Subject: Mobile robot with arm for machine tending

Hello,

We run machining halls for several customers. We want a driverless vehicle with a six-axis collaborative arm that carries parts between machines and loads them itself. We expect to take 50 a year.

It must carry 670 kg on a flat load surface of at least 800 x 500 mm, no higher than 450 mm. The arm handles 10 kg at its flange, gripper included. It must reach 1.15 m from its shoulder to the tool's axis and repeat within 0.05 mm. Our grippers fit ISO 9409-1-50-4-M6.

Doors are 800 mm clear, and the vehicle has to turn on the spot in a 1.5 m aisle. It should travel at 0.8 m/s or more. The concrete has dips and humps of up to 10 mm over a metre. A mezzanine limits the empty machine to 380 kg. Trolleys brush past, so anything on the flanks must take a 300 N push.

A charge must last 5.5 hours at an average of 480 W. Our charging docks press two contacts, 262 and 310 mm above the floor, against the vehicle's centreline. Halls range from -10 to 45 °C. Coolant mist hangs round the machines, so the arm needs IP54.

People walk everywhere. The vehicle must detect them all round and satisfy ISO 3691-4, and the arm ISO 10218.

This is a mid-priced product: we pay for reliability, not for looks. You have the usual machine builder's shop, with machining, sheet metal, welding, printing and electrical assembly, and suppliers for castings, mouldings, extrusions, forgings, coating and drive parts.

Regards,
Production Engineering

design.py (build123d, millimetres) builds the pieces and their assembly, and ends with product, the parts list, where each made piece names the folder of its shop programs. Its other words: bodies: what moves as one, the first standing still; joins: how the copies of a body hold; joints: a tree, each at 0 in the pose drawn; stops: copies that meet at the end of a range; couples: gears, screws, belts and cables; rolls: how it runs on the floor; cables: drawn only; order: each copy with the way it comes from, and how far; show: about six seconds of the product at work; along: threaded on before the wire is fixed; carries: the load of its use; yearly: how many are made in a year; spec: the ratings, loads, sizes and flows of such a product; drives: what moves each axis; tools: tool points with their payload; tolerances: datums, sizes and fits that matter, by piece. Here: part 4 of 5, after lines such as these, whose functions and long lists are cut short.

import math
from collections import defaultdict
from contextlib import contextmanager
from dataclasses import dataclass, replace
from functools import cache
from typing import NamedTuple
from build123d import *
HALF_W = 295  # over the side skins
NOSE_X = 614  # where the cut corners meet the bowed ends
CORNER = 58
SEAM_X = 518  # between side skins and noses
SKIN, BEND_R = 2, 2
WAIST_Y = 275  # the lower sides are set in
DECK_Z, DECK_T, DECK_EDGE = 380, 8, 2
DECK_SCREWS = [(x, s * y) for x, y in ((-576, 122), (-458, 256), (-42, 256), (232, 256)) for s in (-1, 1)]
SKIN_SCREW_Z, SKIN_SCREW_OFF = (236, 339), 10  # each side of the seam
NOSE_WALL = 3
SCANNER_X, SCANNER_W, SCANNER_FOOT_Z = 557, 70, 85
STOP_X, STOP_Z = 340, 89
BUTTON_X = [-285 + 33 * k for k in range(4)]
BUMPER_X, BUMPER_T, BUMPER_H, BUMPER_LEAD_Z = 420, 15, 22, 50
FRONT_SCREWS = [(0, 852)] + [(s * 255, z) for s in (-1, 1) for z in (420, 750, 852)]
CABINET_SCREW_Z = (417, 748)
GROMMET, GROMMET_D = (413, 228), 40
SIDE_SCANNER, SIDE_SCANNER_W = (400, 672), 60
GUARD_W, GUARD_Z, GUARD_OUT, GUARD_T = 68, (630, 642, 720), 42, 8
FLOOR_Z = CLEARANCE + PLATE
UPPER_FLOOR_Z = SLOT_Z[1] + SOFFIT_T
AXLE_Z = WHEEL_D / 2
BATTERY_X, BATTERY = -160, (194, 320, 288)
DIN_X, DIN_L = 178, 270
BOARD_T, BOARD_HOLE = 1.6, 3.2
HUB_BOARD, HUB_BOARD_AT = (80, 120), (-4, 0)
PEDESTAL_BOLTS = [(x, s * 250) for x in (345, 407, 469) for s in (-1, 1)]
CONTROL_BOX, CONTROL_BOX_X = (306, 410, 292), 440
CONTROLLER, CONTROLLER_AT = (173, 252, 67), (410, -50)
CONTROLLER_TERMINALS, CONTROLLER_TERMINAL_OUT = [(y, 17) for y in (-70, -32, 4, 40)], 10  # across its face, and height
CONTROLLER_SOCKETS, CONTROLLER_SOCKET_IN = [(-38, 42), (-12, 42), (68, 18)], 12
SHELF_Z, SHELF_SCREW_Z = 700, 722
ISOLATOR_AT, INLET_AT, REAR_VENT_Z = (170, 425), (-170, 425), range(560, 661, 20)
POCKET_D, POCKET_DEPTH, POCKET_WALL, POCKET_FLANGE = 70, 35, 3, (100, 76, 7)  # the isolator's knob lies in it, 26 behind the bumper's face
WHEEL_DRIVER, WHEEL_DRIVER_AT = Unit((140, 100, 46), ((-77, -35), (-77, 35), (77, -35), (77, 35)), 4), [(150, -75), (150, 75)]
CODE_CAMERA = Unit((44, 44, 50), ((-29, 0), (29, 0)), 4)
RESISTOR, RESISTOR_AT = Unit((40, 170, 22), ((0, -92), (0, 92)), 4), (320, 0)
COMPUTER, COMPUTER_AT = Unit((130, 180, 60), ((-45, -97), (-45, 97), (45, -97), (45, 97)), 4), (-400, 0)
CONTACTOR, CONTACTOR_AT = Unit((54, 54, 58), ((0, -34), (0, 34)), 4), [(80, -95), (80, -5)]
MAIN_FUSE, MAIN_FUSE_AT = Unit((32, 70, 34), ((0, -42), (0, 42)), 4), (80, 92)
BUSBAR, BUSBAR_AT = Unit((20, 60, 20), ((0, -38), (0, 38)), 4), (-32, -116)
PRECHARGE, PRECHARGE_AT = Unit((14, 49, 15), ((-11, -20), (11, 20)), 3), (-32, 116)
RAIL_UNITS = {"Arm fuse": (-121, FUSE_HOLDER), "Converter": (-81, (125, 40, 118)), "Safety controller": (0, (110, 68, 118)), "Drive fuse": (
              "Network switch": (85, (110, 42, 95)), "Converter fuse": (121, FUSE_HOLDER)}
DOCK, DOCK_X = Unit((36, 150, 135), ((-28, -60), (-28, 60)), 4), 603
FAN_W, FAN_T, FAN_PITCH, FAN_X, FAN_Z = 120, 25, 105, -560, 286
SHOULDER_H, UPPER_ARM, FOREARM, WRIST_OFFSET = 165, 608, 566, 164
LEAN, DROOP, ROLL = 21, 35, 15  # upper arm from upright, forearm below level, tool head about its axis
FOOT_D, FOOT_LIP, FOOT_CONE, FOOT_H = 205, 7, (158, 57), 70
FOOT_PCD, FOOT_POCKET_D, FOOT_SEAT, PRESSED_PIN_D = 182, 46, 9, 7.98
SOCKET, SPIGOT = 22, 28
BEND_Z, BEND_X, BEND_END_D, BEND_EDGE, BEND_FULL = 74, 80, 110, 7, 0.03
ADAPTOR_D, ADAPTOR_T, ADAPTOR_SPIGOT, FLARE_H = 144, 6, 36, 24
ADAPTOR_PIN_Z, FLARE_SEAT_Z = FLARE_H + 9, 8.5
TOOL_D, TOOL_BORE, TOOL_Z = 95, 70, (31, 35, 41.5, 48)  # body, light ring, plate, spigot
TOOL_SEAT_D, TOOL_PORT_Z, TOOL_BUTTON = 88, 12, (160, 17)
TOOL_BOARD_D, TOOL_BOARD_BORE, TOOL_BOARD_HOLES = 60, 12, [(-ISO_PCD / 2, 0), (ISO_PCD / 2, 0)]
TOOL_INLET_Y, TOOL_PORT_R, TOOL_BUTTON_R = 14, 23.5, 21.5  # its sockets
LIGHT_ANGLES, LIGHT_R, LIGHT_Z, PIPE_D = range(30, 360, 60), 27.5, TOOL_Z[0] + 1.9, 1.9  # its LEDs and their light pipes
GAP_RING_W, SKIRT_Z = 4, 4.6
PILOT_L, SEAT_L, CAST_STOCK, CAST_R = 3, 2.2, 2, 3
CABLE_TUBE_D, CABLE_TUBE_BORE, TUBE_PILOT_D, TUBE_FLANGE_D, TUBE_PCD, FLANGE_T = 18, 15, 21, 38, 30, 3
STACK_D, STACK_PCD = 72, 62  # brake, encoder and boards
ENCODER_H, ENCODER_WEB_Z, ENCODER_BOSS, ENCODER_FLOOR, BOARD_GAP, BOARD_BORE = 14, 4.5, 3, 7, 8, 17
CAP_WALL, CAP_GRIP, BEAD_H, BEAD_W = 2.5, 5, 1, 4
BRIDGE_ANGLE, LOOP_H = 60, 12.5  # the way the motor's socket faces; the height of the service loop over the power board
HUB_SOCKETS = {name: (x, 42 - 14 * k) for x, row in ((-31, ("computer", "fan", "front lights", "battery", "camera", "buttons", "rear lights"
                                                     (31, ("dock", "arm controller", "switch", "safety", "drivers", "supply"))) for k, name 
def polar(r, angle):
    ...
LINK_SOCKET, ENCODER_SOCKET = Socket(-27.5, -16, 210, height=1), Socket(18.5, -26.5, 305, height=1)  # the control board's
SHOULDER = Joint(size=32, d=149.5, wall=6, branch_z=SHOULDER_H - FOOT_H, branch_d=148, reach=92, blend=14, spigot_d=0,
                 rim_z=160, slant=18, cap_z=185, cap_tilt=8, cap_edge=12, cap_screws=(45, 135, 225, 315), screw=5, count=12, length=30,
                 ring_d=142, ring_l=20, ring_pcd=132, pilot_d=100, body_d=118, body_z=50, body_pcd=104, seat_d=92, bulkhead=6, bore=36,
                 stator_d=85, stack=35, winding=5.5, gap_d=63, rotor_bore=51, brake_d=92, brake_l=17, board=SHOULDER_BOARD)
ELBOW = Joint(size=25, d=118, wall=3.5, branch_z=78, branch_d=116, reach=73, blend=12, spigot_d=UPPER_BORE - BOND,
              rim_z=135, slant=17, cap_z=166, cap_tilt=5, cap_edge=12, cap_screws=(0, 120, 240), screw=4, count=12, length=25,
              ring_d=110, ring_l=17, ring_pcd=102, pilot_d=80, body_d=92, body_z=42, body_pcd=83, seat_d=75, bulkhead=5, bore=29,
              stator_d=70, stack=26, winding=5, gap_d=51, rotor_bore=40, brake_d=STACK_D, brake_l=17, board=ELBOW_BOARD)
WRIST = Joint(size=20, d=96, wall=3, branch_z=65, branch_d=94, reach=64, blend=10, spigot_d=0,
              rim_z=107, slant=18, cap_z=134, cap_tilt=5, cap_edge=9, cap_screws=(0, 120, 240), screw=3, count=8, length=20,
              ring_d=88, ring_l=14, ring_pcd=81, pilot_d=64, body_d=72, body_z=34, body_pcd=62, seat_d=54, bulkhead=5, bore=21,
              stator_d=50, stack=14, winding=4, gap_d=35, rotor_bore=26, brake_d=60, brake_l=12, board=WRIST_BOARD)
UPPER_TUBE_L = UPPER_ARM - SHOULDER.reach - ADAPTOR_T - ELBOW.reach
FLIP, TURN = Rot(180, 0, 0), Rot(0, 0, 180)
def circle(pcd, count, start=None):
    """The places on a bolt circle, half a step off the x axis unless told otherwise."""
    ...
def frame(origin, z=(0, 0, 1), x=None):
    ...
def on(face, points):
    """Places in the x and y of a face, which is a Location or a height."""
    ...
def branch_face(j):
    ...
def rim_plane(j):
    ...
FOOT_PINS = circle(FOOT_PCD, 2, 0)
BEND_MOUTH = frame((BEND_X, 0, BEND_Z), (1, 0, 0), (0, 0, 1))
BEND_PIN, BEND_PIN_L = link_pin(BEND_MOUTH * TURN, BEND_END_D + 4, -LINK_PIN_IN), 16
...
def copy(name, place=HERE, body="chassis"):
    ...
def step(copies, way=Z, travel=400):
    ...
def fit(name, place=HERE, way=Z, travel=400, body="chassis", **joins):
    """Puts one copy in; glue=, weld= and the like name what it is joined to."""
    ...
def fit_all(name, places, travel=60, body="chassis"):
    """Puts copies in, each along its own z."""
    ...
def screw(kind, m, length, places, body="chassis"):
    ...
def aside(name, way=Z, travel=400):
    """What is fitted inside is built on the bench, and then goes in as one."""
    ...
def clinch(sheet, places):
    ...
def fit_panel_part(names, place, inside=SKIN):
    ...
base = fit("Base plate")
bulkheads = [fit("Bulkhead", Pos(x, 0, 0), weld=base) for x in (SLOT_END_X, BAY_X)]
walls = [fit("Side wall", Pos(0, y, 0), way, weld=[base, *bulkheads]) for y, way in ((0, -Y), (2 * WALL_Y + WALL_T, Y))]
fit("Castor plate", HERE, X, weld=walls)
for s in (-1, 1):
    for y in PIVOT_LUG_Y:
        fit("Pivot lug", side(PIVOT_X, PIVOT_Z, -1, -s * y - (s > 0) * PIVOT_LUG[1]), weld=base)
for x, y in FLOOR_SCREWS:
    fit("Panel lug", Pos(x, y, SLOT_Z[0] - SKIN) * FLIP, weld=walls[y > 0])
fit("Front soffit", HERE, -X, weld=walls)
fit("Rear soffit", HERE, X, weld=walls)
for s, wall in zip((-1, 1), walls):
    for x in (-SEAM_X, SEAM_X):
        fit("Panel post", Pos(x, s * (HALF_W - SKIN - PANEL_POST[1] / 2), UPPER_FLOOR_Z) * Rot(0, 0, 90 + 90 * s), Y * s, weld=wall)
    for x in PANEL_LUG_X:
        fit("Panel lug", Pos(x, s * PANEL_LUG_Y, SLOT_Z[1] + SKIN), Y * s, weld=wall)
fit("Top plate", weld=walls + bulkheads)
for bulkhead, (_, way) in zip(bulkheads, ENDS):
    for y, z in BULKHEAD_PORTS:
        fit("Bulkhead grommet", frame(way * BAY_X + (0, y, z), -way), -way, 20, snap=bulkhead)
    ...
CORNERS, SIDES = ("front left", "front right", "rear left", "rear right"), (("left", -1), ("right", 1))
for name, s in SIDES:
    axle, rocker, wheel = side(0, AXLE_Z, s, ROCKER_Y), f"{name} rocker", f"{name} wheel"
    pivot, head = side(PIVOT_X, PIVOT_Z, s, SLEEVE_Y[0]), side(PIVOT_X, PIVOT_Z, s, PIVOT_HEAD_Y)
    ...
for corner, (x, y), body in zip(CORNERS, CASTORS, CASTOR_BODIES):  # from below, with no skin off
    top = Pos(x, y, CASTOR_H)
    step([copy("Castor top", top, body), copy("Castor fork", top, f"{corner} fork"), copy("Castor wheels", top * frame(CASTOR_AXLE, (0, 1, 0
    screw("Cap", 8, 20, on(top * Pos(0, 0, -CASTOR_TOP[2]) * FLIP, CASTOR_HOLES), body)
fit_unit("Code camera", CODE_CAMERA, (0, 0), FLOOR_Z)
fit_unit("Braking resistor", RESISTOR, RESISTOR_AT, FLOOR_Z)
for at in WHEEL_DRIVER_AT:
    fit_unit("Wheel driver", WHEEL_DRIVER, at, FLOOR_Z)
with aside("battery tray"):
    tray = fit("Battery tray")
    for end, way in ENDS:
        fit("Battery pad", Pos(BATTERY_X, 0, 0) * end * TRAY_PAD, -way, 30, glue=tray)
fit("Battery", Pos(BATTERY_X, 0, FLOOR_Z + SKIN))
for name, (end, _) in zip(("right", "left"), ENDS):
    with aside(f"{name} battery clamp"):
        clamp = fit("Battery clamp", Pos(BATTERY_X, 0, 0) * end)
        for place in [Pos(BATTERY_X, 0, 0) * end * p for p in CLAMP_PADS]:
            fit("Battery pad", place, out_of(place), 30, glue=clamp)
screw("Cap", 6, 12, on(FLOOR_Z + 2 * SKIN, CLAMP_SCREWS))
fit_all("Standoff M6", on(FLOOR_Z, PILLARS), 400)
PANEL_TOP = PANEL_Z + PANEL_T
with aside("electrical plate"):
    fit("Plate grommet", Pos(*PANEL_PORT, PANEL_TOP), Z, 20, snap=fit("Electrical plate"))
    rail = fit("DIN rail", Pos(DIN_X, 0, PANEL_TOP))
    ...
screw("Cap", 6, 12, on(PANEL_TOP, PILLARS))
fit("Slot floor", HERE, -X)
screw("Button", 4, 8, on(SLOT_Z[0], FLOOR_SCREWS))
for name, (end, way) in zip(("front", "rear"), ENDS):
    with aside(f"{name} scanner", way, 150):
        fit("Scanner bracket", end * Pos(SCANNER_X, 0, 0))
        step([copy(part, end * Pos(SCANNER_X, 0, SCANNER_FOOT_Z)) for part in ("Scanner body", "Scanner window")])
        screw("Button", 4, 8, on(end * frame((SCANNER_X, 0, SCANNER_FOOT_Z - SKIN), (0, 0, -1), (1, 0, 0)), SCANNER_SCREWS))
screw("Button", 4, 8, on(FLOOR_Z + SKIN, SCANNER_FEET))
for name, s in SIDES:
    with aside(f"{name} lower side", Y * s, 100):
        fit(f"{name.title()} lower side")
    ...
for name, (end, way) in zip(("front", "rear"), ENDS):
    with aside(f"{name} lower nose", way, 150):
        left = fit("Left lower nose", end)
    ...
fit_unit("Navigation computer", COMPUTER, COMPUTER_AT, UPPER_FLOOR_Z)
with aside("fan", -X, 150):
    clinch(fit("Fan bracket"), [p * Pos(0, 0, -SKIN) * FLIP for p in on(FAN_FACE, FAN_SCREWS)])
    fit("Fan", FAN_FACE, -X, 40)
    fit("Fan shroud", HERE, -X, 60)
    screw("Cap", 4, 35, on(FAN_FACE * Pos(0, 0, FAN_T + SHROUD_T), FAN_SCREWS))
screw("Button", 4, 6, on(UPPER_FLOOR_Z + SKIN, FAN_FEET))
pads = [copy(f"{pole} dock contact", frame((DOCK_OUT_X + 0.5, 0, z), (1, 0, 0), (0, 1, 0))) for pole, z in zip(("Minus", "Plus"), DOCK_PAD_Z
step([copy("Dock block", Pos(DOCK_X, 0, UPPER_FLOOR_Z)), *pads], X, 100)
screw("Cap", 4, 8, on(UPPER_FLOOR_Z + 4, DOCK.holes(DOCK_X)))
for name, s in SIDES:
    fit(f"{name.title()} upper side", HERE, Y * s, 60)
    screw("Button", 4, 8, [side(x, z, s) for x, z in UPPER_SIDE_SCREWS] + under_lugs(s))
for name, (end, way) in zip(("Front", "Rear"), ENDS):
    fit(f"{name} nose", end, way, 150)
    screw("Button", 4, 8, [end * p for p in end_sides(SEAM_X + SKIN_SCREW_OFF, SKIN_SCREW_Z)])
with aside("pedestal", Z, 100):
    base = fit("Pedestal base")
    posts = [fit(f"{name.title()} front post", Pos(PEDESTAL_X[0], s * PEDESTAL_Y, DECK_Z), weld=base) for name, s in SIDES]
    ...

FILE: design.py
screw("Cap", 10, 20, on(DECK_Z, PEDESTAL_BOLTS))
fit("Control box", Pos(CONTROL_BOX_X, 0, DECK_Z), -X)
screw("Cap", 6, 12, on(DECK_Z + 4, BOX_SCREWS))
with aside("shelf", -X):
    clinch(fit("Shelf"), [p * FLIP for p in on(SHELF_Z, SHELF_NUTS)])
    fit("Arm controller", CONTROLLER_PLACE)
    screw("Cap", 4, 8, on(SHELF_Z + SKIN + 4, SHELF_NUTS))
screw("Button", 4, 8, SHELF_SCREWS)
for name, s in SIDES:
    at = side(SIDE_SCANNER[0], 0, s)
    step([copy("Side scanner body", at), copy("Side scanner window", at * Pos(0, SIDE_SCANNER[1], 0))], Y * s, 100)
    screw("Cap", 4, 20, [at * p for p in SCANNER_BAR_SCREWS])
    fit(f"{name.title()} cabinet side", HERE, Y * s, 100)
    screw("Button", 4, 6, [side(x, z, s) for x, z in CABINET_SIDE_SCREWS])
    fit("Guard block", at, Y * s, 60)
    screw("Sunk", 4, 50, on(at * Pos(0, 0, GUARD_OUT), GUARD_BOLTS))
    fit("Guard plate", at, Y * s, 30)
    screw("Sunk", 4, 16, on(at * Pos(0, 0, GUARD_OUT + GUARD_T), GUARD_FIXINGS))

POCKET_AT, POCKET_FLOOR = bow(*ISOLATOR_AT), bow(*ISOLATOR_AT, -POCKET_DEPTH)
with aside("cabinet back", X, 150):
    fit("Cabinet back")
    with aside("isolator", -out_of(POCKET_AT), 60):
        pocket = fit("Isolator pocket", POCKET_AT)
        JOINS.extend([insert, pocket, "press"] for insert in fit_all("Insert", [POCKET_AT * p * Pos(0, 0, -SKIN) for p in POCKET_SCREWS], 20))
        fit("Isolator", POCKET_FLOOR, -out_of(POCKET_AT), 60)
        fit("Panel nut", POCKET_FLOOR * Pos(0, 0, 4), out_of(POCKET_AT), 60)
        fit("Isolator knob", POCKET_FLOOR, out_of(POCKET_AT), 60)
        screw("Cap", 3, 8, [POCKET_FLOOR * Pos(0, 0, KNOB_SEAT + 2)])
    screw("Button", 3, 8, [POCKET_AT * p for p in POCKET_SCREWS])
    fit_panel_part(["Charging inlet"], bow(*INLET_AT), SKIN + 0.05)
screw("Button", 4, 6, end_sides(SEAM_X + SKIN_SCREW_OFF, CABINET_SCREW_Z))
fit("Cabinet front", HERE, -X, 60)
screw("Button", 4, 6, on(CABINET_FRONT, FRONT_SCREWS))
fit("Left lid", HERE, Z, 40)
lid = fit("Right lid", HERE, Z, 40)
screw("Button", 4, 8, on(LID_TOP, LID_TAPS))
fit("Grommet", Pos(*GROMMET, LID_TOP), Z, 20, snap=lid)
fit("Deck", HERE, -X, 1000)
screw("Sunk", 6, 16, on(DECK_Z, DECK_SCREWS))

# The arm: each joint's place, with x along its branch and z toward its cap
UPWARD, FORWARD = Vector(-math.sin(math.radians(LEAN)), 0, math.cos(math.radians(LEAN))), Vector(-math.cos(math.radians(DROOP)), 0, -math.sin(math.radians(DROOP)))
UPPER_Y = -SHOULDER.reach - SHOULDER.branch_z
FORE_Y = UPPER_Y + ELBOW.branch_z + BEND_Z
SHOULDER_AT = ARM_SEAT.position + Z * SHOULDER_H
ELBOW_AT = SHOULDER_AT + UPWARD * UPPER_ARM
WRIST_AT = ELBOW_AT + FORWARD * FOREARM
J1 = ARM_SEAT * Pos(0, 0, FOOT_H)
J2 = frame(SHOULDER_AT - Y * SHOULDER.reach, -Y, UPWARD)
J3 = frame(ELBOW_AT + Y * (UPPER_Y + ELBOW.branch_z), -Y, -UPWARD)
J4 = frame(WRIST_AT + Y * (FORE_Y - WRIST.branch_z), Y, -FORWARD)
J5 = frame(WRIST_AT - Y * WRIST_OFFSET - Z * WRIST.branch_z, Z, Y)
J6 = frame(J5.position - X * WRIST.branch_z - Z * WRIST.reach, X, Z)
BEND_AT = frame(J3.position, Y, FORWARD)
TOOL_AT = frame(J6.position, -X, Y) * Rot(0, 0, ROLL)
# name, sizes, place, face that takes the output, link that holds the housing, link that holds the output, angle as drawn, degrees a second
AXES = [("J1", SHOULDER, J1, J1, "shoulder", "chassis", 0, 180),
        ("J2", SHOULDER, J2, J1 * branch_face(SHOULDER), "upper arm", "shoulder", LEAN, 180),
        ("J3", ELBOW, J3, BEND_AT * FLIP, "upper arm", "forearm", 90 + DROOP - LEAN, 225),
        ("J4", WRIST, J4, J5 * branch_face(WRIST), "forearm", "wrist 1", DROOP, 225),
        ("J5", WRIST, J5, J6 * branch_face(WRIST), "wrist 1", "wrist 2", 0, 225),
        ("J6", WRIST, J6, TOOL_AT * FLIP, "wrist 2", "tool", -ROLL, 225)]
GEARS, MOTORS = {}, {}


def fit_reducer(axis, j, at, face, holder, turned_link, *_):
    """The reducer, with its cable tube and gap ring, is screwed to the link that it turns."""
    name, way, tube_at = MODULES[j.size][0], out_of(at), face * Pos(0, 0, -PILOT_L - FLANGE_T)
    with aside(f"{axis} reducer", way, 60):
        GEARS[axis] = copy(f"{name} wave generator", at, f"{axis} rotor"), copy(f"{name} reducer output", face, turned_link)
        step([*GEARS[axis], copy(f"{name} reducer body", at, holder)])
        tube = fit(f"{name} cable tube", tube_at, -way, 180, turned_link)
        screw("Cap", 3, 8, on(tube_at * FLIP, circle(TUBE_PCD, 3)), turned_link)
        fit(f"{name} gap ring", face, -way, 20, turned_link, glue=GEARS[axis][1])
    screw("Cap", j.screw, j.length, on(face * Pos(0, 0, j.ring_l), circle(j.ring_pcd, j.count)), turned_link)
    return tube


def fit_seal(housing, axis, j, at, face, holder, *_):
    fit(f"{MODULES[j.size][0]} seal", at * Pos(0, 0, SKIRT_Z), -out_of(at), 20, holder, press=housing)


def fit_link_pin(name, place, depth, body, *pieces):
    """depth: of its inner end."""
    fit(name, place * Pos(0, 0, -depth), out_of(place), 30, body, press=pieces)


def fit_motor(tube, axis, j, at, face, holder, turned_link, *_):
    """Everything else goes in from the cap's end."""
    name, way, rotor = MODULES[j.size][0], out_of(at), f"{axis} rotor"
    up = lambda z: at * Pos(0, 0, z)

    def fit_bearing(how):
        step(rings := [copy("Bearing inner ring", up(j.bearing_z), rotor), copy("Bearing outer ring", up(j.bearing_z), holder)], way, 100)
        JOINS.append([rings[0], shaft, how])
        return rings[1]

    if j.bearing_first:
        with aside(f"{axis} rotor shaft", way, 150):  # it stands on its flange under the press
            shaft = fit(f"{name} rotor shaft", at, body=rotor)
            outer_ring = fit_bearing("press")
    else:
        shaft = fit(f"{name} rotor shaft", at, way, 150, rotor)
    screw("Cap", 3, 8, on(up(j.input_z + FLANGE_T), input_screws(j)), rotor)
    magnets = fit(f"{name} rotor", up(j.stack_z), way, 150, rotor, glue=shaft)
    with aside(f"{axis} stator", way, 150):
        case = fit(f"{name} motor housing", at, body=holder)
        JOINS.extend([sleeve, case, "press"] for sleeve in fit_all(f"{name} lead sleeve", [at * p * Pos(0, 0, -j.sleeve_l) for p in lead_holes(j)], 30, holder))
        stator = copy(f"{name} stator", up(j.stack_z), holder)
        step([stator, copy(f"{name} front winding", up(j.stack_z - j.winding), holder), copy(f"{name} rear winding", up(j.stack_z + j.stack), holder)], -way, 60)
        JOINS.append([stator, case, "glue"])
    MOTORS[axis] = [stator, magnets]
    screw("Cap", j.screw, j.length, on(up(j.motor_z + j.motor_floor), circle(j.body_pcd, j.count)), holder)
    if not j.bearing_first:
        outer_ring = fit_bearing("glue")  # slid on with retaining compound, so that no force goes through the gear
    JOINS.append([outer_ring, case, "glue"])  # with retaining compound
    step([copy(f"{name} brake body", up(j.brake_z), holder), copy(f"{name} brake disc", up(j.brake_z), rotor)], way, 100)
    step(encoder := [copy("Encoder body", up(j.encoder_z), holder), copy("Motor encoder ring", up(j.encoder_z), rotor)], way, 80)
    step(rings := [copy(f"Encoder bearing {ring} ring", up(j.encoder_z + ENCODER_WEB_Z), body) for ring, body in (("inner", turned_link), ("outer", holder))], way, 40)
    JOINS.extend([[rings[0], tube, "glue"], [rings[1], encoder[0], "glue"], [encoder[1], shaft, "glue"]])  # with a weak retaining compound, which a puller breaks
    fit("Output encoder ring", up(j.encoder_z), way, 40, turned_link, glue=tube)
    screw("Cap", 3, j.brake_l + ENCODER_FLOOR + 6, on(up(j.encoder_z + ENCODER_FLOOR), circle(STACK_PCD, 4)), holder)
    fit("Joint control board", up(j.control_z), way, 60, holder)
    fit_all("Standoff M3", on(up(j.control_z + BOARD_T), JOINT_BOARD_HOLES), 50, holder)
    fit(f"{name} power board", up(j.power_z), way, 60, holder)
    screw("Cap", 3, 6, on(up(j.power_z + BOARD_T), JOINT_BOARD_HOLES), holder)
    fit(f"{name} gasket", at * rim_plane(j).location, way, 80, holder)
    fit(f"{name} cap", at, way, 60, holder)
    screw("Cap", 3, 12, [at * Pos(x, y, z + CAP_GRIP) for x, y, z in j.bosses()], holder)


for x, y in FOOT_PINS:
    fit("Dowel", ARM_SEAT * Pos(x, y, -12), Z, 30, press=arm_plate)
fit("Arm socket", ARM_SEAT, Z, 60)
fit("Foot", ARM_SEAT, Z, 30)
fit_all("Washer", on(ARM_SEAT * Pos(0, 0, FOOT_SEAT), circle(FOOT_PCD, 4)))
screw("Cap", 10, 25, on(ARM_SEAT * Pos(0, 0, FOOT_SEAT + 2), circle(FOOT_PCD, 4)))
for axis in AXES[:2]:
    tube = fit_reducer(*axis)
    with aside(f"{axis[0]} housing", out_of(axis[2]), 200):
        fit_seal(fit("Shoulder housing", axis[2], body=axis[4]), *axis)
    fit_motor(tube, *axis)
ROOT = J2 * branch_face(SHOULDER) * TURN
adaptor = fit("Tube adaptor", ROOT, UPWARD, 30, "upper arm")
screw("Sunk", 5, 16, on(ROOT * Pos(0, 0, ADAPTOR_T), circle(SHOULDER.ring_pcd, SHOULDER.count)), "upper arm")
fit("Flare ring", ROOT, UPWARD, 60, "upper arm")
screw("Button", 3, 8, on(ROOT * Pos(0, 0, FLARE_SEAT_Z), FLARE_SCREWS), "upper arm")
UPPER_TUBE_AT, FORE_TUBE_AT = ROOT * Pos(0, 0, ADAPTOR_T), BEND_AT * BEND_MOUTH * TURN * Pos(0, 0, -SOCKET)
link = fit("Upper arm tube", UPPER_TUBE_AT, UPWARD, 60, "upper arm", glue=adaptor)
fit_link_pin("Link dowel", UPPER_TUBE_AT * UPPER_TUBE_PINS[0], 8, "upper arm", link, adaptor)
fit("Upper arm collar", UPPER_TUBE_AT * Pos(0, 0, UPPER_TUBE_L) * FLIP, UPWARD, 20, "upper arm", glue=link)
housing = fit("Elbow housing", J3, UPWARD, 60, "upper arm", glue=link)
fit_link_pin("Link dowel", UPPER_TUBE_AT * UPPER_TUBE_PINS[1], 8, "upper arm", link, housing)
fit_seal(housing, *AXES[2])
with aside("elbow bend", Y, 200):
    bend = fit("Elbow bend", BEND_AT, body="forearm")
    tube = fit_reducer(*AXES[2])
fit_motor(tube, *AXES[2])
fit("Forearm collar", BEND_AT * BEND_MOUTH, FORWARD, 20, "forearm", glue=bend)
link = fit("Forearm tube", FORE_TUBE_AT, FORWARD, 60, "forearm", glue=bend)
fit_link_pin("Bend dowel", BEND_AT * BEND_PIN, BEND_PIN_DEPTH, "forearm", link, bend)
housing = fit("First wrist housing", J4, FORWARD, 60, "forearm", glue=link)
fit_link_pin("Link dowel", FORE_TUBE_AT * FORE_TUBE_PINS[1], 8, "forearm", link, housing)
fit_seal(housing, *AXES[3])


def fit_wrists(axes):
    """The wrist is built on the bench, from the tool inward."""
    axis, *further = axes
    with aside(axis[5], -out_of(axis[2]), 150):
        housing = fit("Wrist housing" if further else "Tool body", further[0][2] if further else TOOL_AT, body=axis[5])
        if further:
            fit_seal(housing, *further[0])
            fit_wrists(further)
        tube = fit_reducer(*axis)
    fit_motor(tube, *axis)


fit_wrists(AXES[3:])
fit_all("Tool socket", [TOOL_AT * p for p in TOOL_PORTS], 30, "tool")
fit_all("Teach button", [TOOL_AT * TOOL_BUTTON_AT], 30, "tool")
TOOL_BOARD_AT = TOOL_AT * Pos(0, 0, TOOL_Z[1] - 1 - BOARD_GAP - BOARD_T)
with aside("tool flange", -X, 60):
    flange = fit("Tool flange", TOOL_AT, body="tool")
    fit("Light ring", TOOL_AT * Pos(0, 0, TOOL_Z[0] + 0.1), X, 30, "tool", glue=flange)
    for angle, hole in zip(LIGHT_ANGLES, LIGHT_HOLES):
        pipe = copy("Light pipe", TOOL_AT * Rot(0, 0, angle), "tool")
        STEPS[-1].append({"put": [pipe], "path": [tuple(out_of(TOOL_AT * hole) * -14), tuple(X * 20)]})
        JOINS.append([pipe, flange, "glue"])
    fit_all("Standoff M3", on(TOOL_AT * Pos(0, 0, TOOL_Z[1] - 1) * FLIP, TOOL_BOARD_HOLES), 30, "tool")
    fit("Tool board", TOOL_BOARD_AT, X, 30, "tool")
    screw("Cap", 3, 6, on(TOOL_BOARD_AT * FLIP, TOOL_BOARD_HOLES), "tool")
screw("Cap", 3, 12, on(TOOL_AT * Pos(0, 0, TOOL_Z[2] - 4.5), TOOL_SCREWS), "tool")


def copies(name):
    piece = SHAPES[name]()
    return [place * piece for place in PLACES[name]]


# ---------------------------------------------------------------- cables
# Supply rails
#   51.2 V, 80 A  battery > main fuse > isolator > two contactors in series > 50 A fuse > both wheel drivers (25 A, 60 A peak);
#                 the second contactor closes a second after the first, once the resistor across it has charged the drives. Return by the busbar.
#                 Behind the isolator and ahead of the contactors: 25 A fuse > the arm's control box; and the dock block, which has a 40 A fuse and a relay each for its pads
#                 and for the inlet. The pads are dead until the computer closes their relay. The charger's own 12 V closes the inlet's, by the pilot contact, so that a flat battery
#                 can be charged; the pilot also bars driving.
#   24 V, 10 A    converter (fed ahead of the contactors, 10 A fuse) > Mini-Fit plug, which fits no outlet > distribution board > safety controller and through it the four scanners; computer, switch, arm controller, dock, camera, fan, lights, buttons
#   48 V, 25 A    control box > arm socket > 4 mm2 cores on XT60 plugs (30 A) > the power boards of J1, J2 and J3; the controller keeps the sum of all axes under 25 A.
#                 10 A fuse on J3's board > two 0.5 mm2 wires a pole, on latching Micro-Fit plugs (2 x 5 A) > J4, J5 and J6; 1 A fuse on J6's board > tool board.
#                 Each power board makes 12 V, each control board 5 V and 3.3 V; the tool board makes 24 V, 0.6 A
# Drivers and inputs
#   wheel motors: a wheel driver each, by a 12 mm lead (4 x 4 mm2); their brakes and encoders by a 6 mm lead; the braking resistor hangs on the left driver; CANopen from the computer
#   joint motors: bridge on the power board; J1 and J2 23 A, 38 peak, on an MR60 plug; J3 14 A, 22 peak, on an MR30; wrists 4 A, 11 peak, on two Pico-Lock contacts a phase
#   joint brakes (48 V): the power board's low-side switch, which halves the voltage to hold; encoders: the control board, by flat cable; bus pair (CAN FD) from joint to joint
#   four emergency stops: two-channel inputs of the safety controller, which brakes the wheels, then drops both contactors and the drivers' STO, and opens the control box's emergency input, which cuts the arm's 48 V
#   two bumpers, two safety scanners, two side scanners: two-channel inputs too; they give a protective stop, in which wheels and arm are braked under control and stay powered
#   reset and mode: inputs of the safety controller; start and pause: distribution board, on to the computer; teach button and tool sockets: tool board
#   Ethernet: the switch links computer, safety controller, arm controller and all four scanners; Wi-Fi: coaxial lead from the computer to the antenna behind the front nose
# In the vehicle the cables are tied into looms. In the arm the cores are loose and held only at the boards: a joint's twist spreads over its service loop,
# its cable tube and the way on to the next board, 300 mm and more. Ties and plugs are left out
RED, BLACK, SIGNAL, SAFE, NET, FLAT = "#b02020 rubber", "black rubber", "#808080 rubber", "#d8c020 rubber", "#2f8a50 rubber", "white plastic"
CABLES, BEND_RATIO = [], 3.2  # bend radius over diameter


def cable(d, finish, *corners):
    """A cable from end to end, bent round each corner; a corner is a point on the chassis, or (body, point)."""
    bodies, points = zip(*[c if isinstance(c, tuple) and len(c) == 2 else ("chassis", c) for c in corners])
    points = [Vector(p) for p in points]
    ways = [(b - a).normalized() for a, b in zip(points, points[1:])]
    stations = [(bodies[0], points[0], ways[0])]
    for body, point, into, out in zip(bodies[1:], points[1:], ways, ways[1:]):
        tangent = BEND_RATIO * d * math.tan(math.radians(into.get_angle(out)) / 2)
        stations += [(body, point - into * tangent, into), (body, point + out * tangent, out)] if tangent > 0.2 else [(body, point, out)]
    stations.append((bodies[-1], points[-1], ways[-1]))
    kept = [s for s, after in zip(stations, stations[1:]) if (after[1] - s[1]).length > 0.5] + stations[-1:]
    CABLES.append({"d": d, "finish": finish, "through": [[body, [round(v, 2) for v in at], [round(v, 3) for v in way]] for body, at, way in kept]})


def over(a, b, z):
    """From one upright terminal to another, across at a height."""
    return a, (*a[:2], z), (*b[:2], z), b


def lane(start, y, z, x):
    """Up from a terminal, out to a side, and along the vehicle to x."""
    return start, (*start[:2], z), (start[0], y, z), (x, y, z)


def hub_socket(name):
    return HUB_BOARD_AT[0] + HUB_SOCKETS[name][0], HUB_BOARD_AT[1] + HUB_SOCKETS[name][1], PANEL_TOP + BOARD_GAP + BOARD_T + 7


def terminal(unit, s, y=0):
    at, (height, _, depth) = RAIL_UNITS[unit]
    return DIN_X + s * (height / 2 - 5), at + y, PANEL_TOP + depth - 22


def controller_port(at, out):
    return tuple((CONTROLLER_PLACE * Pos(-CONTROLLER[0] / 2 - out, *at)).position)


def jog(y, x, end):
    """From a lane at y, across at x, and on along the vehicle into a socket."""
    return (x, y, end[2]), (x, *end[1:]), end


def stud(unit, at, x=0, y=0):
    return at[0] + x, at[1] + y, PANEL_TOP + unit.size[2] + 12


HIGH, DROP_X, LOW = 324, 257, 95  # over the rail units; between the electrical plate and the bulkhead; under the castor plates
CORNER_LANE_X = 556  # outside the castors' sweep
POLE_Z, DRIVER_X, DRIVER_Z = FLOOR_Z + SKIN + BATTERY[2] + 5, WHEEL_DRIVER_AT[0][0] + WHEEL_DRIVER.size[0] / 2, FLOOR_Z + 22
DRIVER_TOP = FLOOR_Z + WHEEL_DRIVER.size[2]
BOX_SOCKET_X, BOX_SOCKET_Z, DOCK_FACE = CONTROL_BOX_X + 102, DECK_Z + 45, DOCK_X - DOCK.size[0] / 2
FUSE_IN, FUSE_OUT = stud(MAIN_FUSE, MAIN_FUSE_AT, y=24), stud(MAIN_FUSE, MAIN_FUSE_AT, y=-24)
(SWITCHED, LINK_B), (LIVE, LINK_A) = [[stud(CONTACTOR, at, x) for x in (14, -14)] for at in CONTACTOR_AT]
MINUS = [stud(BUSBAR, BUSBAR_AT, y=y) for y in (-18, 0, 18)]

def wire_traction():
    into, out = [tuple((POCKET_FLOOR * Pos(0, z, -62)).position) for z in (-15, 15)]
    for finish, (x, y), end in zip((BLACK, RED), BATTERY_POLES, (MINUS[1], FUSE_IN)):
        cable(8, finish, (BATTERY_X + x + 9, y, POLE_Z), (end[0], y, POLE_Z), end)
    cable(8, RED, FUSE_OUT, (*FUSE_OUT[:2], HIGH), (330, FUSE_OUT[1], HIGH), (430, into[1], HIGH), (492, into[1], HIGH), (492, *into[1:]), into)
    cable(8, RED, LIVE, (*LIVE[:2], HIGH), (478, LIVE[1], HIGH), (478, out[1] - 10, HIGH), (478, *out[1:]), out)
    cable(8, RED, *over(LINK_A, LINK_B, 295))
    for d, start, fuse in ((6, SWITCHED, "Drive fuse"), (5.5, LIVE, "Arm fuse"), (3.5, LIVE, "Converter fuse")):
        cable(d, RED, *over(start, terminal(fuse, -1), 298))
    for end, y in ((LINK_B, 18), (SWITCHED, -18)):
        cable(2.5, RED, *over(end, (PRECHARGE_AT[0], PRECHARGE_AT[1] + y, PANEL_TOP + PRECHARGE.size[2]), 288))
    for finish, start, y, x in ((RED, terminal("Drive fuse", 1), -95, 238), (BLACK, MINUS[0], -118, 246)):  # to the left driver, and on to the right one
        cable(5, finish, start, (*start[:2], HIGH - 6), (DROP_X, y, HIGH - 6), (DROP_X, y, DRIVER_Z), (DRIVER_X, y, DRIVER_Z))
        cable(5, finish, (DRIVER_X, y + 12, DRIVER_Z), (x, y + 12, DRIVER_Z), (x, y + 200, DRIVER_Z), (DRIVER_X, y + 200, DRIVER_Z))
    for finish, start, y in ((RED, terminal("Arm fuse", 1), -106), (BLACK, MINUS[2], -114)):  # to the arm's control box
        cable(5.5, finish, start, (*start[:2], HIGH + 4), (300, start[1], HIGH + 4), (400, y, HIGH + 4), (566, y, HIGH + 4), (566, y, BOX_SOCKET_Z), (BOX_SOCKET_X, y, BOX_SOCKET_Z))
    for finish, end, y in ((RED, LIVE, -44), (BLACK, MINUS[1], -54)):  # charging
        cable(6, finish, (DOCK_FACE, y, 300), (100, y, 300), (*end[:2], 300), end)
    inlet = (bow(*INLET_AT) * Pos(0, 0, -30)).position
    cable(9, BLACK, inlet, (520, inlet.Y, inlet.Z), (520, inlet.Y, 270), (520, -64, 270), (DOCK_FACE, -64, 270))
    for (name, s), (x, _) in zip(SIDES, WHEEL_DRIVER_AT):  # their bows let each motor rise and fall
        u, v = polar(35, 45)
        cable(12, BLACK, (x + 35, s * 85, DRIVER_TOP), (x + 35, s * 85, 160), (f"{name} rocker", (60, s * 57, 160)), (f"{name} rocker", (u, s * 57, AXLE_Z + v)))
        cable(6, SIGNAL, (x - 45, s * 45, DRIVER_TOP), (x - 45, s * 45, 172), (f"{name} rocker", (0, s * 45, 172)), (f"{name} rocker", (0, s * 45, AXLE_Z + 35)))
    foot = (ARM_SEAT * Pos(0, 0, ARM_SOCKET_Z[0])).position
    cable(12, BLACK, (BOX_SOCKET_X, 0, BOX_SOCKET_Z), (608, 0, BOX_SOCKET_Z), (608, 0, 795), (foot.X, 0, 795), foot)  # power and bus, to the arm
    cable(5, BLACK, (DRIVER_X, -60, DRIVER_Z + 12), (DROP_X + 25, -60, DRIVER_Z + 12), (RESISTOR_AT[0] - RESISTOR.size[0] / 2, -60, DRIVER_Z - 4))


def wire_controls():
    cable(3.5, RED, *over(terminal("Converter fuse", 1), terminal("Converter", -1, 12), 330))
    cable(3.5, BLACK, *over(MINUS[2], terminal("Converter", -1, -4), 306))
    cable(5, BLACK, *over(terminal("Converter", -1, -14), hub_socket("supply"), 314))
    cable(4, BLACK, *over(hub_socket("safety"), terminal("Safety controller", -1, 0), 316))
    cable(3, BLACK, *over(hub_socket("switch"), terminal("Network switch", -1, -12), 285))
    cable(4, NET, *over(terminal("Safety controller", 1, 28), terminal("Network switch", 1, -12), 312))
    x, z = COMPUTER_AT[0] + COMPUTER.size[0] / 2, UPPER_FLOOR_Z + 38
    cable(6, BLACK, *lane(hub_socket("computer"), 180, 290, -300), (-300, 70, z), (x, 70, z))
    cable(5, NET, *lane(terminal("Network switch", -1, 10), 188, 305, -308), (-308, 45, z), (x, 45, z))
    feed = [(TURN * LENS_AT * Pos(ANTENNA_X, ANTENNA_Z[0] + 8, -depth)).position for depth in (50, NOSE_WALL + ANTENNA_T)]
    cable(2.5, BLACK, (x, 82, z), (-316, 82, z), (-316, 210, 282), (-250, 210, 282), (-250, 229, 250), (-250, 229, 117), (-298, 229, 117), (-298, 84, 117), (-350, 84, 92), (-CORNER_LANE_X, 84, 92), *feed)
    cable(3, BLACK, *lane(hub_socket("fan"), 174, 300, FAN_X - FAN_T / 2), (FAN_X - FAN_T / 2, FAN_W / 2, 300))
    cable(4, SIGNAL, *over(hub_socket("battery"), (BATTERY_X - 62, 0, POLE_Z + 1), 356))
    cable(4, SIGNAL, *over(hub_socket("camera"), (0, -105, 172), 250), (-50, -105, 172), (-50, -28, 172), (-50, 0, 120), (-50, 0, 70), (-CODE_CAMERA.size[0] / 2, 0, 70))
    cable(4, SIGNAL, *over(hub_socket("drivers"), (25, -110, 178), 245), (130, -110, 178), (130, -110, DRIVER_TOP))
    cable(4, SIGNAL, *over((130, -40, DRIVER_TOP), (130, 40, DRIVER_TOP), 110))
    start = hub_socket("dock")
    cable(4, SIGNAL, start, (*start[:2], 286), (DOCK_FACE, start[1], 286))
    backs, y = [(x, 32 - WAIST_Y, STOP_Z) for x in BUTTON_X], -222
    for finish, start, z, (a, b) in ((SIGNAL, hub_socket("buttons"), 280, backs[:2]), (SAFE, terminal("Safety controller", -1, -25), 326, backs[2:])):
        cable(4, finish, *lane(start, y, z, b[0]), (b[0], y, STOP_Z), b)
        cable(3, finish, a, (a[0], y, STOP_Z), (b[0], y, STOP_Z), b)
    for (name, s), port in zip(SIDES, (-4, 4)):  # up beside the control box
        for finish, start, z, x in ((SAFE, terminal("Safety controller", 1, 6 * s), 326, SIDE_SCANNER[0] - 12), (NET, terminal("Network switch", 1, port), 298 + 34 * (s < 0), SIDE_SCANNER[0] + 12)):
            cable(5, finish, *lane(start, s * 176, z, x), (x, s * 176, 425), (x, s * 222, 425), (x, s * 222, 685), (x, s * (HALF_W - 48), 685))
    supply = controller_port(CONTROLLER_TERMINALS[0], CONTROLLER_TERMINAL_OUT)
    to_box, to_switch = [controller_port(socket, -CONTROLLER_SOCKET_IN) for socket in CONTROLLER_SOCKETS[:2]]
    for d, finish, start, y, high, end in ((4, BLACK, hub_socket("arm controller"), supply[1], 330, [supply]), (5, NET, terminal("Network switch", 1, 10), 35, 316, jog(35, 565, to_switch))):  # up behind it
        cable(d, finish, start, (*start[:2], high), (300, start[1], high), (400, y, high), (562, y, high), (562, y, 450), (606, y, 450), (606, y, end[-1][2]), *end)
    cable(5, NET, (BOX_SOCKET_X, 55, BOX_SOCKET_Z), (606, 55, BOX_SOCKET_Z), (606, 55, to_box[2]), *jog(55, 545, to_box))


def wire_end(e, name):
    """Lights, bumper, scanner and stops of the front (e = -1) or the rear."""
    def down(start, s, z, k):
        """Down beside the battery, through the bulkhead's port and over the rocker; or down behind the rear bulkhead. k: its place in the loom."""
        (dy, dz), (y, port_z) = polar(6, 120 * k), BULKHEAD_PORTS[1]
        x, y, low = (295, s * (203 + 8 * k), STOP_Z) if e > 0 else (-235, s * (y + dy), port_z + dz)
        return *lane(start, y, z, x), (x, y, low), (335 if e > 0 else -305, y, low)

    def inboard(way, y, z):
        x, _, low = way[-1]
        return *way, (x, y, low), (e * 375, y, z)

    def corner(s, z, depth):
        c = depth * math.sqrt(0.5)
        return e * (NOSE_X - CORNER / 2 - c), s * (HALF_W - CORNER / 2 - c), z

    led = NOSE_WALL + 2.5
    cable(4, SIGNAL, *inboard(down(hub_socket(f"{name} lights"), -1, 272, 0), -92, 80), (e * CORNER_LANE_X, -92, 80), corner(-1, 80, 41), corner(-1, 80, led))
    cable(4, SIGNAL, corner(-1, 71, led), corner(-1, 71, 35), (e * 598, -120, 61), (e * 598, 120, 61), corner(1, 71, 35), corner(1, 71, led))
    cable(3, SAFE, *inboard(down(terminal("Safety controller", e, 22), 1, 308, 0), 92, 80), (e * CORNER_LANE_X, 92, 80), corner(1, BUMPER_LEAD_Z, 41), corner(1, BUMPER_LEAD_Z, -0.2))
    for d, finish, start, s, z, y in ((6, SAFE, terminal("Safety controller", e, 12), 1, 320, 0), (5, NET, terminal("Network switch", e, 17), -1, 338, -18)):
        cable(d, finish, *inboard(down(start, s, z, 1), y, LOW), (e * (SCANNER_X - SCANNER_W / 2), y, LOW))
    for s in (-1, 1):
        way = down(terminal("Safety controller", e, s * 29), s, 314, 2)[:-1] + ((-290, s * 233, 115), (-312, s * 219, STOP_Z)) * (e < 0)
        cable(4, SAFE, *way, (e * STOP_X, s * 219, STOP_Z), (e * STOP_X, s * (WAIST_Y - 42), STOP_Z))


def wire_stop_outputs():
    for at, (_, y), k in zip(CONTACTOR_AT, WHEEL_DRIVER_AT, (-20, -10)):
        cable(3, SAFE, *over(terminal("Safety controller", -1, k), (at[0], at[1] + 18, PANEL_TOP + CONTACTOR.size[2]), 304))
        start, y = terminal("Safety controller", 1, k), math.copysign(35, y)
        cable(3, SAFE, start, (*start[:2], 305), (DROP_X, start[1], 305), (DROP_X, y, DRIVER_Z + 12), (DRIVER_X, y, DRIVER_Z + 12))
    start = terminal("Safety controller", 1, 0)
    cable(4, SAFE, start, (*start[:2], 310), (300, 0, 310), (400, -55, 310), (562, -55, 310), (562, -55, BOX_SOCKET_Z), (BOX_SOCKET_X, -55, BOX_SOCKET_Z))


def mouth(socket, out, aside, z):
    """A point in front of a socket on a joint's board."""
    c, s = polar(1, socket.angle)
    return socket.x + out * c - aside * s, socket.y + out * s + aside * c, z


def placed(body, at, points):
    return [(body, (at * Pos(*p)).position) for p in points]


def service_loop(d, k, end):
    """The x and y of a core that rises from a cable tube, swings out, and goes three quarters round the axis to the angle end. d: of the thickest core; k: its place in the loop."""
    bend, pitch = BEND_RATIO * d, d + 0.1
    out = 2 * bend - 1 + k * pitch
    r = math.hypot(2 * bend - 1, pitch / 2 + 1.75 * bend) + k * pitch
    swing = Rot(0, 0, end - 270 - math.degrees(math.acos(out / r)))
    return [tuple((swing * Pos(x, (0.5 - k) * pitch)).position)[:2] for x in (-1.5, out)] + [polar(r, end - 45 * n) for n in range(6, -1, -1)]


HEAVY_CORE, BUS_CORE, LIGHT_CORE = 3.4, 2.6, 2.2  # up to the elbow, and all three beyond it


def wire_arm(k, finish):
    """One core from joint to joint: plus (k = 0), minus (1) or the bus pair (2)."""
    bus, share = k == 2, (-0.5, 0.5, 0)[k]

    def shaft(n, far):  # from the power board round the service loop, down the cable tube, and so far out past the reducer
        _, j, at, _, holder, turned_link, *_ = AXES[n]
        socket, top, d = j.board.tube_bus if bus else j.board.tube_power, j.power_z + BOARD_T, HEAVY_CORE if j is SHOULDER else LIGHT_CORE
        core, *loop, last = service_loop(d, k, math.degrees(math.atan2(socket.y, socket.x)) - 60)
        ends = [mouth(socket, out, share * socket.pitch, top + socket.height) for out in (0, 2.5 * d)]
        way = [*ends, (*last, top + LOOP_H - 2), *((*p, top + LOOP_H) for p in [core, *loop][::-1]), (*core, j.control_z)]
        return placed(holder, at, way) + placed(turned_link, at, [(*core, -PILOT_L - FLANGE_T), (*core, -far)])

    def branch(n, far=0):  # from the power board over its edge, down, and so far along the branch
        _, j, at, _, holder, *_ = AXES[n]
        socket = j.board.branch_bus if bus else j.board.branch_power
        start, (x, y, z) = [mouth(socket, out, share * socket.pitch, j.power_z + BOARD_T + socket.height) for out in (0, j.board.drops[bus])]
        return placed(holder, at, [start, (x, y, z), (x, y, j.encoder_z - 1)] + [(far, y / 3, j.branch_z)] * bool(far))

    for way in (shaft(0, FOOT_H - ARM_SOCKET_Z[1])[::-1], branch(0) + shaft(1, 22)[::-1], branch(1, 130) + branch(2, 120)[::-1]):
        cable(BUS_CORE if bus else HEAVY_CORE, finish, *way)
    for way in (shaft(2, BEND_Z) + branch(3, 100)[::-1], *(shaft(n, 20) + branch(n + 1)[::-1] for n in (3, 4))):
        cable(LIGHT_CORE, finish, *way)
    if bus:  # four thin wires, with the fused 48 V; a loop in the tool body lets the flange come off
        z = TOOL_SOCKET_Z - 7.2
        way = [(*polar(23, angle), z) for angle in range(90, 406, 45)] + [(0, TOOL_INLET_Y, z), (0, TOOL_INLET_Y, TOOL_SOCKET_Z)]
        cable(LIGHT_CORE, finish, *shaft(5, z), *placed("tool", TOOL_AT, way))


def wire_joint(_, j, at, face, holder, *rest):
    top, d, motor = j.power_z + BOARD_T, 2.6 if j is SHOULDER else 2, j.board.motor
    for hole, k, finish in zip(lead_holes(j), (-1, 0, 1), (RED, BLACK, SIGNAL)):  # the motor's phases
        (x, y, z), aside, out = hole.position, k * motor.pitch, BEND_RATIO * d + 1
        cable(d, finish, *placed(holder, at, [(x, j.stator_d / 2 - 2, z), (x, y + 2.8 * d, z), (x, y + 2.8 * d, j.brake_z + 12), mouth(motor, out, aside, j.control_z),
                                              mouth(motor, out, aside, top + motor.height), mouth(motor, 0, aside, top + motor.height)]))
    # Each from a radius and height, out round a board's edge, and into a socket on that board
    for d, finish, socket, r, z, edge, board in ((2, SIGNAL, j.board.brake, j.brake_d / 2, j.brake_z + 5, j.board.d / 2 + 6.5, top),
                                                 (0.3, FLAT, j.board.link, math.hypot(*LINK_SOCKET[:2]), j.control_z + BOARD_T + 1, j.board.d / 2 + 3, top),
                                                 (0.3, FLAT, ENCODER_SOCKET, STACK_D / 2, j.encoder_z + 8, STACK_D / 2 + 3, j.control_z + BOARD_T)):
        start, out = r - math.hypot(*socket[:2]), edge - math.hypot(*socket[:2])
        cable(d, finish, *placed(holder, at, [mouth(socket, start, 0, z), mouth(socket, out, 0, z), mouth(socket, out, 0, board + socket.height), mouth(socket, 0, 0, board + socket.height)]))


def wire_tool():
    for port, depth, r, z in [(p, 12, TOOL_PORT_R, TOOL_SOCKET_Z) for p in TOOL_PORTS] + [(TOOL_BUTTON_AT, 14, TOOL_BUTTON_R, TOOL_BUTTON[1] + 5.2)]:
        a, b = [(port * Pos(0, 0, -far)).position for far in (depth, TOOL_D / 2 - r)]
        cable(1.6, SIGNAL, *placed("tool", TOOL_AT, [a, b, (b.X, b.Y, z)]))


TOOL_SOCKET_Z = TOOL_Z[1] - 1 - BOARD_GAP - BOARD_T - 4
wire_traction()
wire_controls()
wire_end(-1, "front")
wire_end(1, "rear")
wire_stop_outputs()
for k, finish in enumerate((RED, BLACK, NET)):
    wire_arm(k, finish)
for axis in AXES:
    wire_joint(*axis)
wire_tool()

if __name__ == "__main__":
    assembly = Compound(children=[
        *copies("Base plate"),  # Base plate
        *copies("Side wall"),  # Side wall
        *copies("Bulkhead"),  # Bulkhead
        *copies("Castor plate"),  # Castor plate
        *copies("Front soffit"),  # Front soffit
        *copies("Rear soffit"),  # Rear soffit
        *copies("Top plate"),  # Top plate
        *copies("Panel post"),  # Panel post
        *copies("Panel lug"),  # Panel lug
        *copies("Pivot lug"),  # Pivot lug
        *copies("Rocker"),  # Rocker
        *copies("Rocker sleeve"),  # Rocker sleeve
        *copies("Castor pad"),  # Castor pad
        *copies("Pivot pin"),  # Pivot pin
        *copies("Wheel hub"),  # Wheel hub
        *copies("Deck"),  # Deck
        *copies("Front nose"),  # Front nose
        *copies("Rear nose"),  # Rear nose
        *copies("Left upper side"),  # Left upper side
        *copies("Right upper side"),  # Right upper side
        *copies("Left lower side"),  # Left lower side
        *copies("Right lower side"),  # Right lower side
        *copies("Slot floor"),  # Slot floor
        *copies("Left lower nose"),  # Left lower nose
        *copies("Right lower nose"),  # Right lower nose
        *copies("Scanner door"),  # Scanner door
        *copies("Corner lens"),  # Corner lens
        *copies("Wheel cover"),  # Wheel cover
        *copies("Bumper rail"),  # Bumper rail
        *copies("Scanner bracket"),  # Scanner bracket
        *copies("Battery tray"),  # Battery tray
        *copies("Battery clamp"),  # Battery clamp
        *copies("Battery pad"),  # Battery pad
        *copies("Electrical plate"),  # Electrical plate
        *copies("Fan bracket"),  # Fan bracket
        *copies("Fan shroud"),  # Fan shroud
        *copies("Pedestal base"),  # Pedestal base
        *copies("Left front post"),  # Left front post
        *copies("Right front post"),  # Right front post
        *copies("Rear post"),  # Rear post
        *copies("Pedestal rail"),  # Pedestal rail
        *copies("Arm plate"),  # Arm plate
        *copies("Shelf"),  # Shelf
        *copies("Cabinet front"),  # Cabinet front
        *copies("Left cabinet side"),  # Left cabinet side
        *copies("Right cabinet side"),  # Right cabinet side
        *copies("Cabinet back"),  # Cabinet back
        *copies("Isolator pocket"),  # Isolator pocket
        *copies("Left lid"),  # Left lid
        *copies("Right lid"),  # Right lid
        *copies("Guard block"),  # Guard block
        *copies("Guard plate"),  # Guard plate
        *copies("Scanner bar"),  # Scanner bar
        *copies("Distribution board"),  # Distribution board
        *copies("Foot"),  # Foot
        *copies("Shoulder housing"),  # Shoulder housing
        *copies("Elbow housing"),  # Elbow housing
        *copies("First wrist housing"),  # First wrist housing
        *copies("Wrist housing"),  # Wrist housing
        *copies("Elbow bend"),  # Elbow bend
        *copies("Tube adaptor"),  # Tube adaptor
        *copies("Flare ring"),  # Flare ring
        *copies("Upper arm tube"),  # Upper arm tube
        *copies("Forearm tube"),  # Forearm tube
        *copies("Upper arm collar"),  # Upper arm collar
        *copies("Forearm collar"),  # Forearm collar
        *copies("Tool body"),  # Tool body
        *copies("Tool flange"),  # Tool flange
        *copies("Light ring"),  # Light ring
        *copies("Joint control board"),  # Joint control board
        *copies("Tool board"),  # Tool board
        *copies("Shoulder cap"),  # Shoulder cap
        *copies("Shoulder gasket"),  # Shoulder gasket
        *copies("Shoulder gap ring"),  # Shoulder gap ring
        *copies("Shoulder motor housing"),  # Shoulder motor housing
        *copies("Shoulder rotor shaft"),  # Shoulder rotor shaft
        *copies("Shoulder cable tube"),  # Shoulder cable tube
        *copies("Shoulder power board"),  # Shoulder power board
        *copies("Shoulder reducer output"),  # Shoulder reducer output
        *copies("Shoulder reducer body"),  # Shoulder reducer body
        *copies("Shoulder wave generator"),  # Shoulder wave generator
        *copies("Shoulder stator"),  # Shoulder stator
        *copies("Shoulder front winding"),  # Shoulder front winding
        *copies("Shoulder rear winding"),  # Shoulder rear winding
        *copies("Shoulder rotor"),  # Shoulder rotor
        *copies("Shoulder seal"),  # Shoulder seal
        *copies("Shoulder brake body"),  # Shoulder brake body
        *copies("Shoulder brake disc"),  # Shoulder brake disc
        *copies("Shoulder lead sleeve"),  # Shoulder lead sleeve
        *copies("Elbow cap"),  # Elbow cap
        *copies("Elbow gasket"),  # Elbow gasket
        *copies("Elbow gap ring"),  # Elbow gap ring
        *copies("Elbow motor housing"),  # Elbow motor housing
        *copies("Elbow rotor shaft"),  # Elbow rotor shaft
        *copies("Elbow cable tube"),  # Elbow cable tube
        *copies("Elbow power board"),  # Elbow power board
        *copies("Elbow reducer output"),  # Elbow reducer output
        *copies("Elbow reducer body"),  # Elbow reducer body
        *copies("Elbow wave generator"),  # Elbow wave generator
        *copies("Elbow stator"),  # Elbow stator
        *copies("Elbow front winding"),  # Elbow front winding
        *copies("Elbow rear winding"),  # Elbow rear winding
        *copies("Elbow rotor"),  # Elbow rotor
        *copies("Elbow seal"),  # Elbow seal
        *copies("Elbow brake body"),  # Elbow brake body
        *copies("Elbow brake disc"),  # Elbow brake disc
        *copies("Elbow lead sleeve"),  # Elbow lead sleeve
        *copies("Wrist cap"),  # Wrist cap
        *copies("Wrist gasket"),  # Wrist gasket
        *copies("Wrist gap ring"),  # Wrist gap ring
        *copies("Wrist motor housing"),  # Wrist motor housing
        *copies("Wrist rotor shaft"),  # Wrist rotor shaft
        *copies("Wrist cable tube"),  # Wrist cable tube
        *copies("Wrist power board"),  # Wrist power board
        *copies("Wrist reducer output"),  # Wrist reducer output
        *copies("Wrist reducer body"),  # Wrist reducer body
        *copies("Wrist wave generator"),  # Wrist wave generator
        *copies("Wrist stator"),  # Wrist stator
        *copies("Wrist front winding"),  # Wrist front winding
        *copies("Wrist rear winding"),  # Wrist rear winding
        *copies("Wrist rotor"),  # Wrist rotor
        *copies("Wrist seal"),  # Wrist seal
        *copies("Wrist brake body"),  # Wrist brake body
        *copies("Wrist brake disc"),  # Wrist brake disc
        *copies("Wrist lead sleeve"),  # Wrist lead sleeve
        *copies("Encoder body"),  # Encoder body
        *copies("Motor encoder ring"),  # Motor encoder ring
        *copies("Output encoder ring"),  # Output encoder ring
        *copies("Bearing inner ring"),  # Bearing inner ring
        *copies("Bearing outer ring"),  # Bearing outer ring
        *copies("Encoder bearing inner ring"),  # Encoder bearing inner ring
        *copies("Encoder bearing outer ring"),  # Encoder bearing outer ring
        *copies("Arm socket"),  # Arm socket
        *copies("Tool socket"),  # Tool socket
        *copies("Teach button"),  # Teach button
        *copies("Light pipe"),  # Light pipe
        *copies("Washer"),  # Washer
        *copies("Dowel"),  # Dowel
        *copies("Link dowel"),  # Link dowel
        *copies("Bend dowel"),  # Bend dowel
        *copies("Wheel drive case"),  # Wheel drive case
        *copies("Wheel drive rotor"),  # Wheel drive rotor
        *copies("Wheel drive output"),  # Wheel drive output
        *copies("Tyre"),  # Tyre
        *copies("Bush"),  # Bush
        *copies("Circlip"),  # Circlip
        *copies("Castor top"),  # Castor top
        *copies("Castor fork"),  # Castor fork
        *copies("Castor wheels"),  # Castor wheels
        *copies("Bumper"),  # Bumper
        *copies("Scanner body"),  # Scanner body
        *copies("Scanner window"),  # Scanner window
        *copies("Side scanner body"),  # Side scanner body
        *copies("Side scanner window"),  # Side scanner window
        *copies("Emergency stop body"),  # Emergency stop body
        *copies("Emergency stop head"),  # Emergency stop head
        *copies("Start button"),  # Start button
        *copies("Pause button"),  # Pause button
        *copies("Reset button"),  # Reset button
        *copies("Mode switch"),  # Mode switch
        *copies("Panel nut"),  # Panel nut
        *copies("Isolator"),  # Isolator
        *copies("Isolator knob"),  # Isolator knob
        *copies("Charging inlet"),  # Charging inlet
        *copies("Grommet"),  # Grommet
        *copies("Bulkhead grommet"),  # Bulkhead grommet
        *copies("Plate grommet"),  # Plate grommet
        *copies("Edge strip"),  # Edge strip
        *copies("LED strip"),  # LED strip
        *copies("Antenna"),  # Antenna
        *copies("Clinch nut"),  # Clinch nut
        *copies("Insert"),  # Insert
        *copies("Battery"),  # Battery
        *copies("Wheel driver"),  # Wheel driver
        *copies("Code camera"),  # Code camera
        *copies("Braking resistor"),  # Braking resistor
        *copies("Navigation computer"),  # Navigation computer
        *copies("Contactor"),  # Contactor
        *copies("Main fuse"),  # Main fuse
        *copies("Dock block"),  # Dock block
        *copies("Minus dock contact"),  # Minus dock contact
        *copies("Plus dock contact"),  # Plus dock contact
        *copies("Busbar"),  # Busbar
        *copies("DIN rail"),  # DIN rail
        *copies("Converter"),  # Converter
        *copies("Safety controller"),  # Safety controller
        *copies("Network switch"),  # Network switch
        *copies("Arm fuse"),  # Arm fuse
        *copies("Drive fuse"),  # Drive fuse
        *copies("Converter fuse"),  # Converter fuse
        *copies("Precharge resistor"),  # Precharge resistor
        *copies("Fan"),  # Fan
        *copies("Control box"),  # Control box
        *copies("Arm controller"),  # Arm controller
        *copies("Standoff M3"),  # Standoff M3
        *copies("Standoff M6"),  # Standoff M6
        *copies("Cap screw M5x12, thread lock"),  # Cap screw M5x12, thread lock
        *copies("Cap screw M6x20, thread lock"),  # Cap screw M6x20, thread lock
        *copies("Cap screw M8x20, thread lock"),  # Cap screw M8x20, thread lock
        *copies("Cap screw M4x8, thread lock"),  # Cap screw M4x8, thread lock
        *copies("Cap screw M6x12, thread lock"),  # Cap screw M6x12, thread lock
        *copies("Button screw M4x6, thread lock"),  # Button screw M4x6, thread lock
        *copies("Cap screw M3x8, thread lock"),  # Cap screw M3x8, thread lock
        *copies("Cap screw M3x6, thread lock"),  # Cap screw M3x6, thread lock
        *copies("Button screw M4x8, thread lock"),  # Button screw M4x8, thread lock
        *copies("Cap screw M4x16, thread lock"),  # Cap screw M4x16, thread lock
        *copies("Button screw M3x8, thread lock"),  # Button screw M3x8, thread lock
        *copies("Button screw M4x12, thread lock"),  # Button screw M4x12, thread lock
        *copies("Cap screw M4x35, thread lock"),  # Cap screw M4x35, thread lock
        *copies("Cap screw M10x20, thread lock"),  # Cap screw M10x20, thread lock
        *copies("Cap screw M4x20, thread lock"),  # Cap screw M4x20, thread lock
        *copies("Sunk screw M4x50, thread lock"),  # Sunk screw M4x50, thread lock
        *copies("Sunk screw M4x16, thread lock"),  # Sunk screw M4x16, thread lock
        *copies("Sunk screw M6x16, thread lock"),  # Sunk screw M6x16, thread lock
        *copies("Cap screw M10x25, thread lock"),  # Cap screw M10x25, thread lock
        *copies("Cap screw M5x30, thread lock"),  # Cap screw M5x30, thread lock
        *copies("Cap screw M3x30, thread lock"),  # Cap screw M3x30, thread lock
        *copies("Cap screw M3x12, thread lock"),  # Cap screw M3x12, thread lock
        *copies("Sunk screw M5x16, thread lock"),  # Sunk screw M5x16, thread lock
        *copies("Cap screw M4x25, thread lock"),  # Cap screw M4x25, thread lock
        *copies("Cap screw M3x20, thread lock"),  # Cap screw M3x20, thread lock
        *copies("Cap screw M3x25, thread lock"),  # Cap screw M3x25, thread lock
    ])

JOINTS, DRIVES, COUPLES = [], [], []
ROCKER_RANGE = [rocker_stop(*corner) for corner in ROCKER_STOPS]
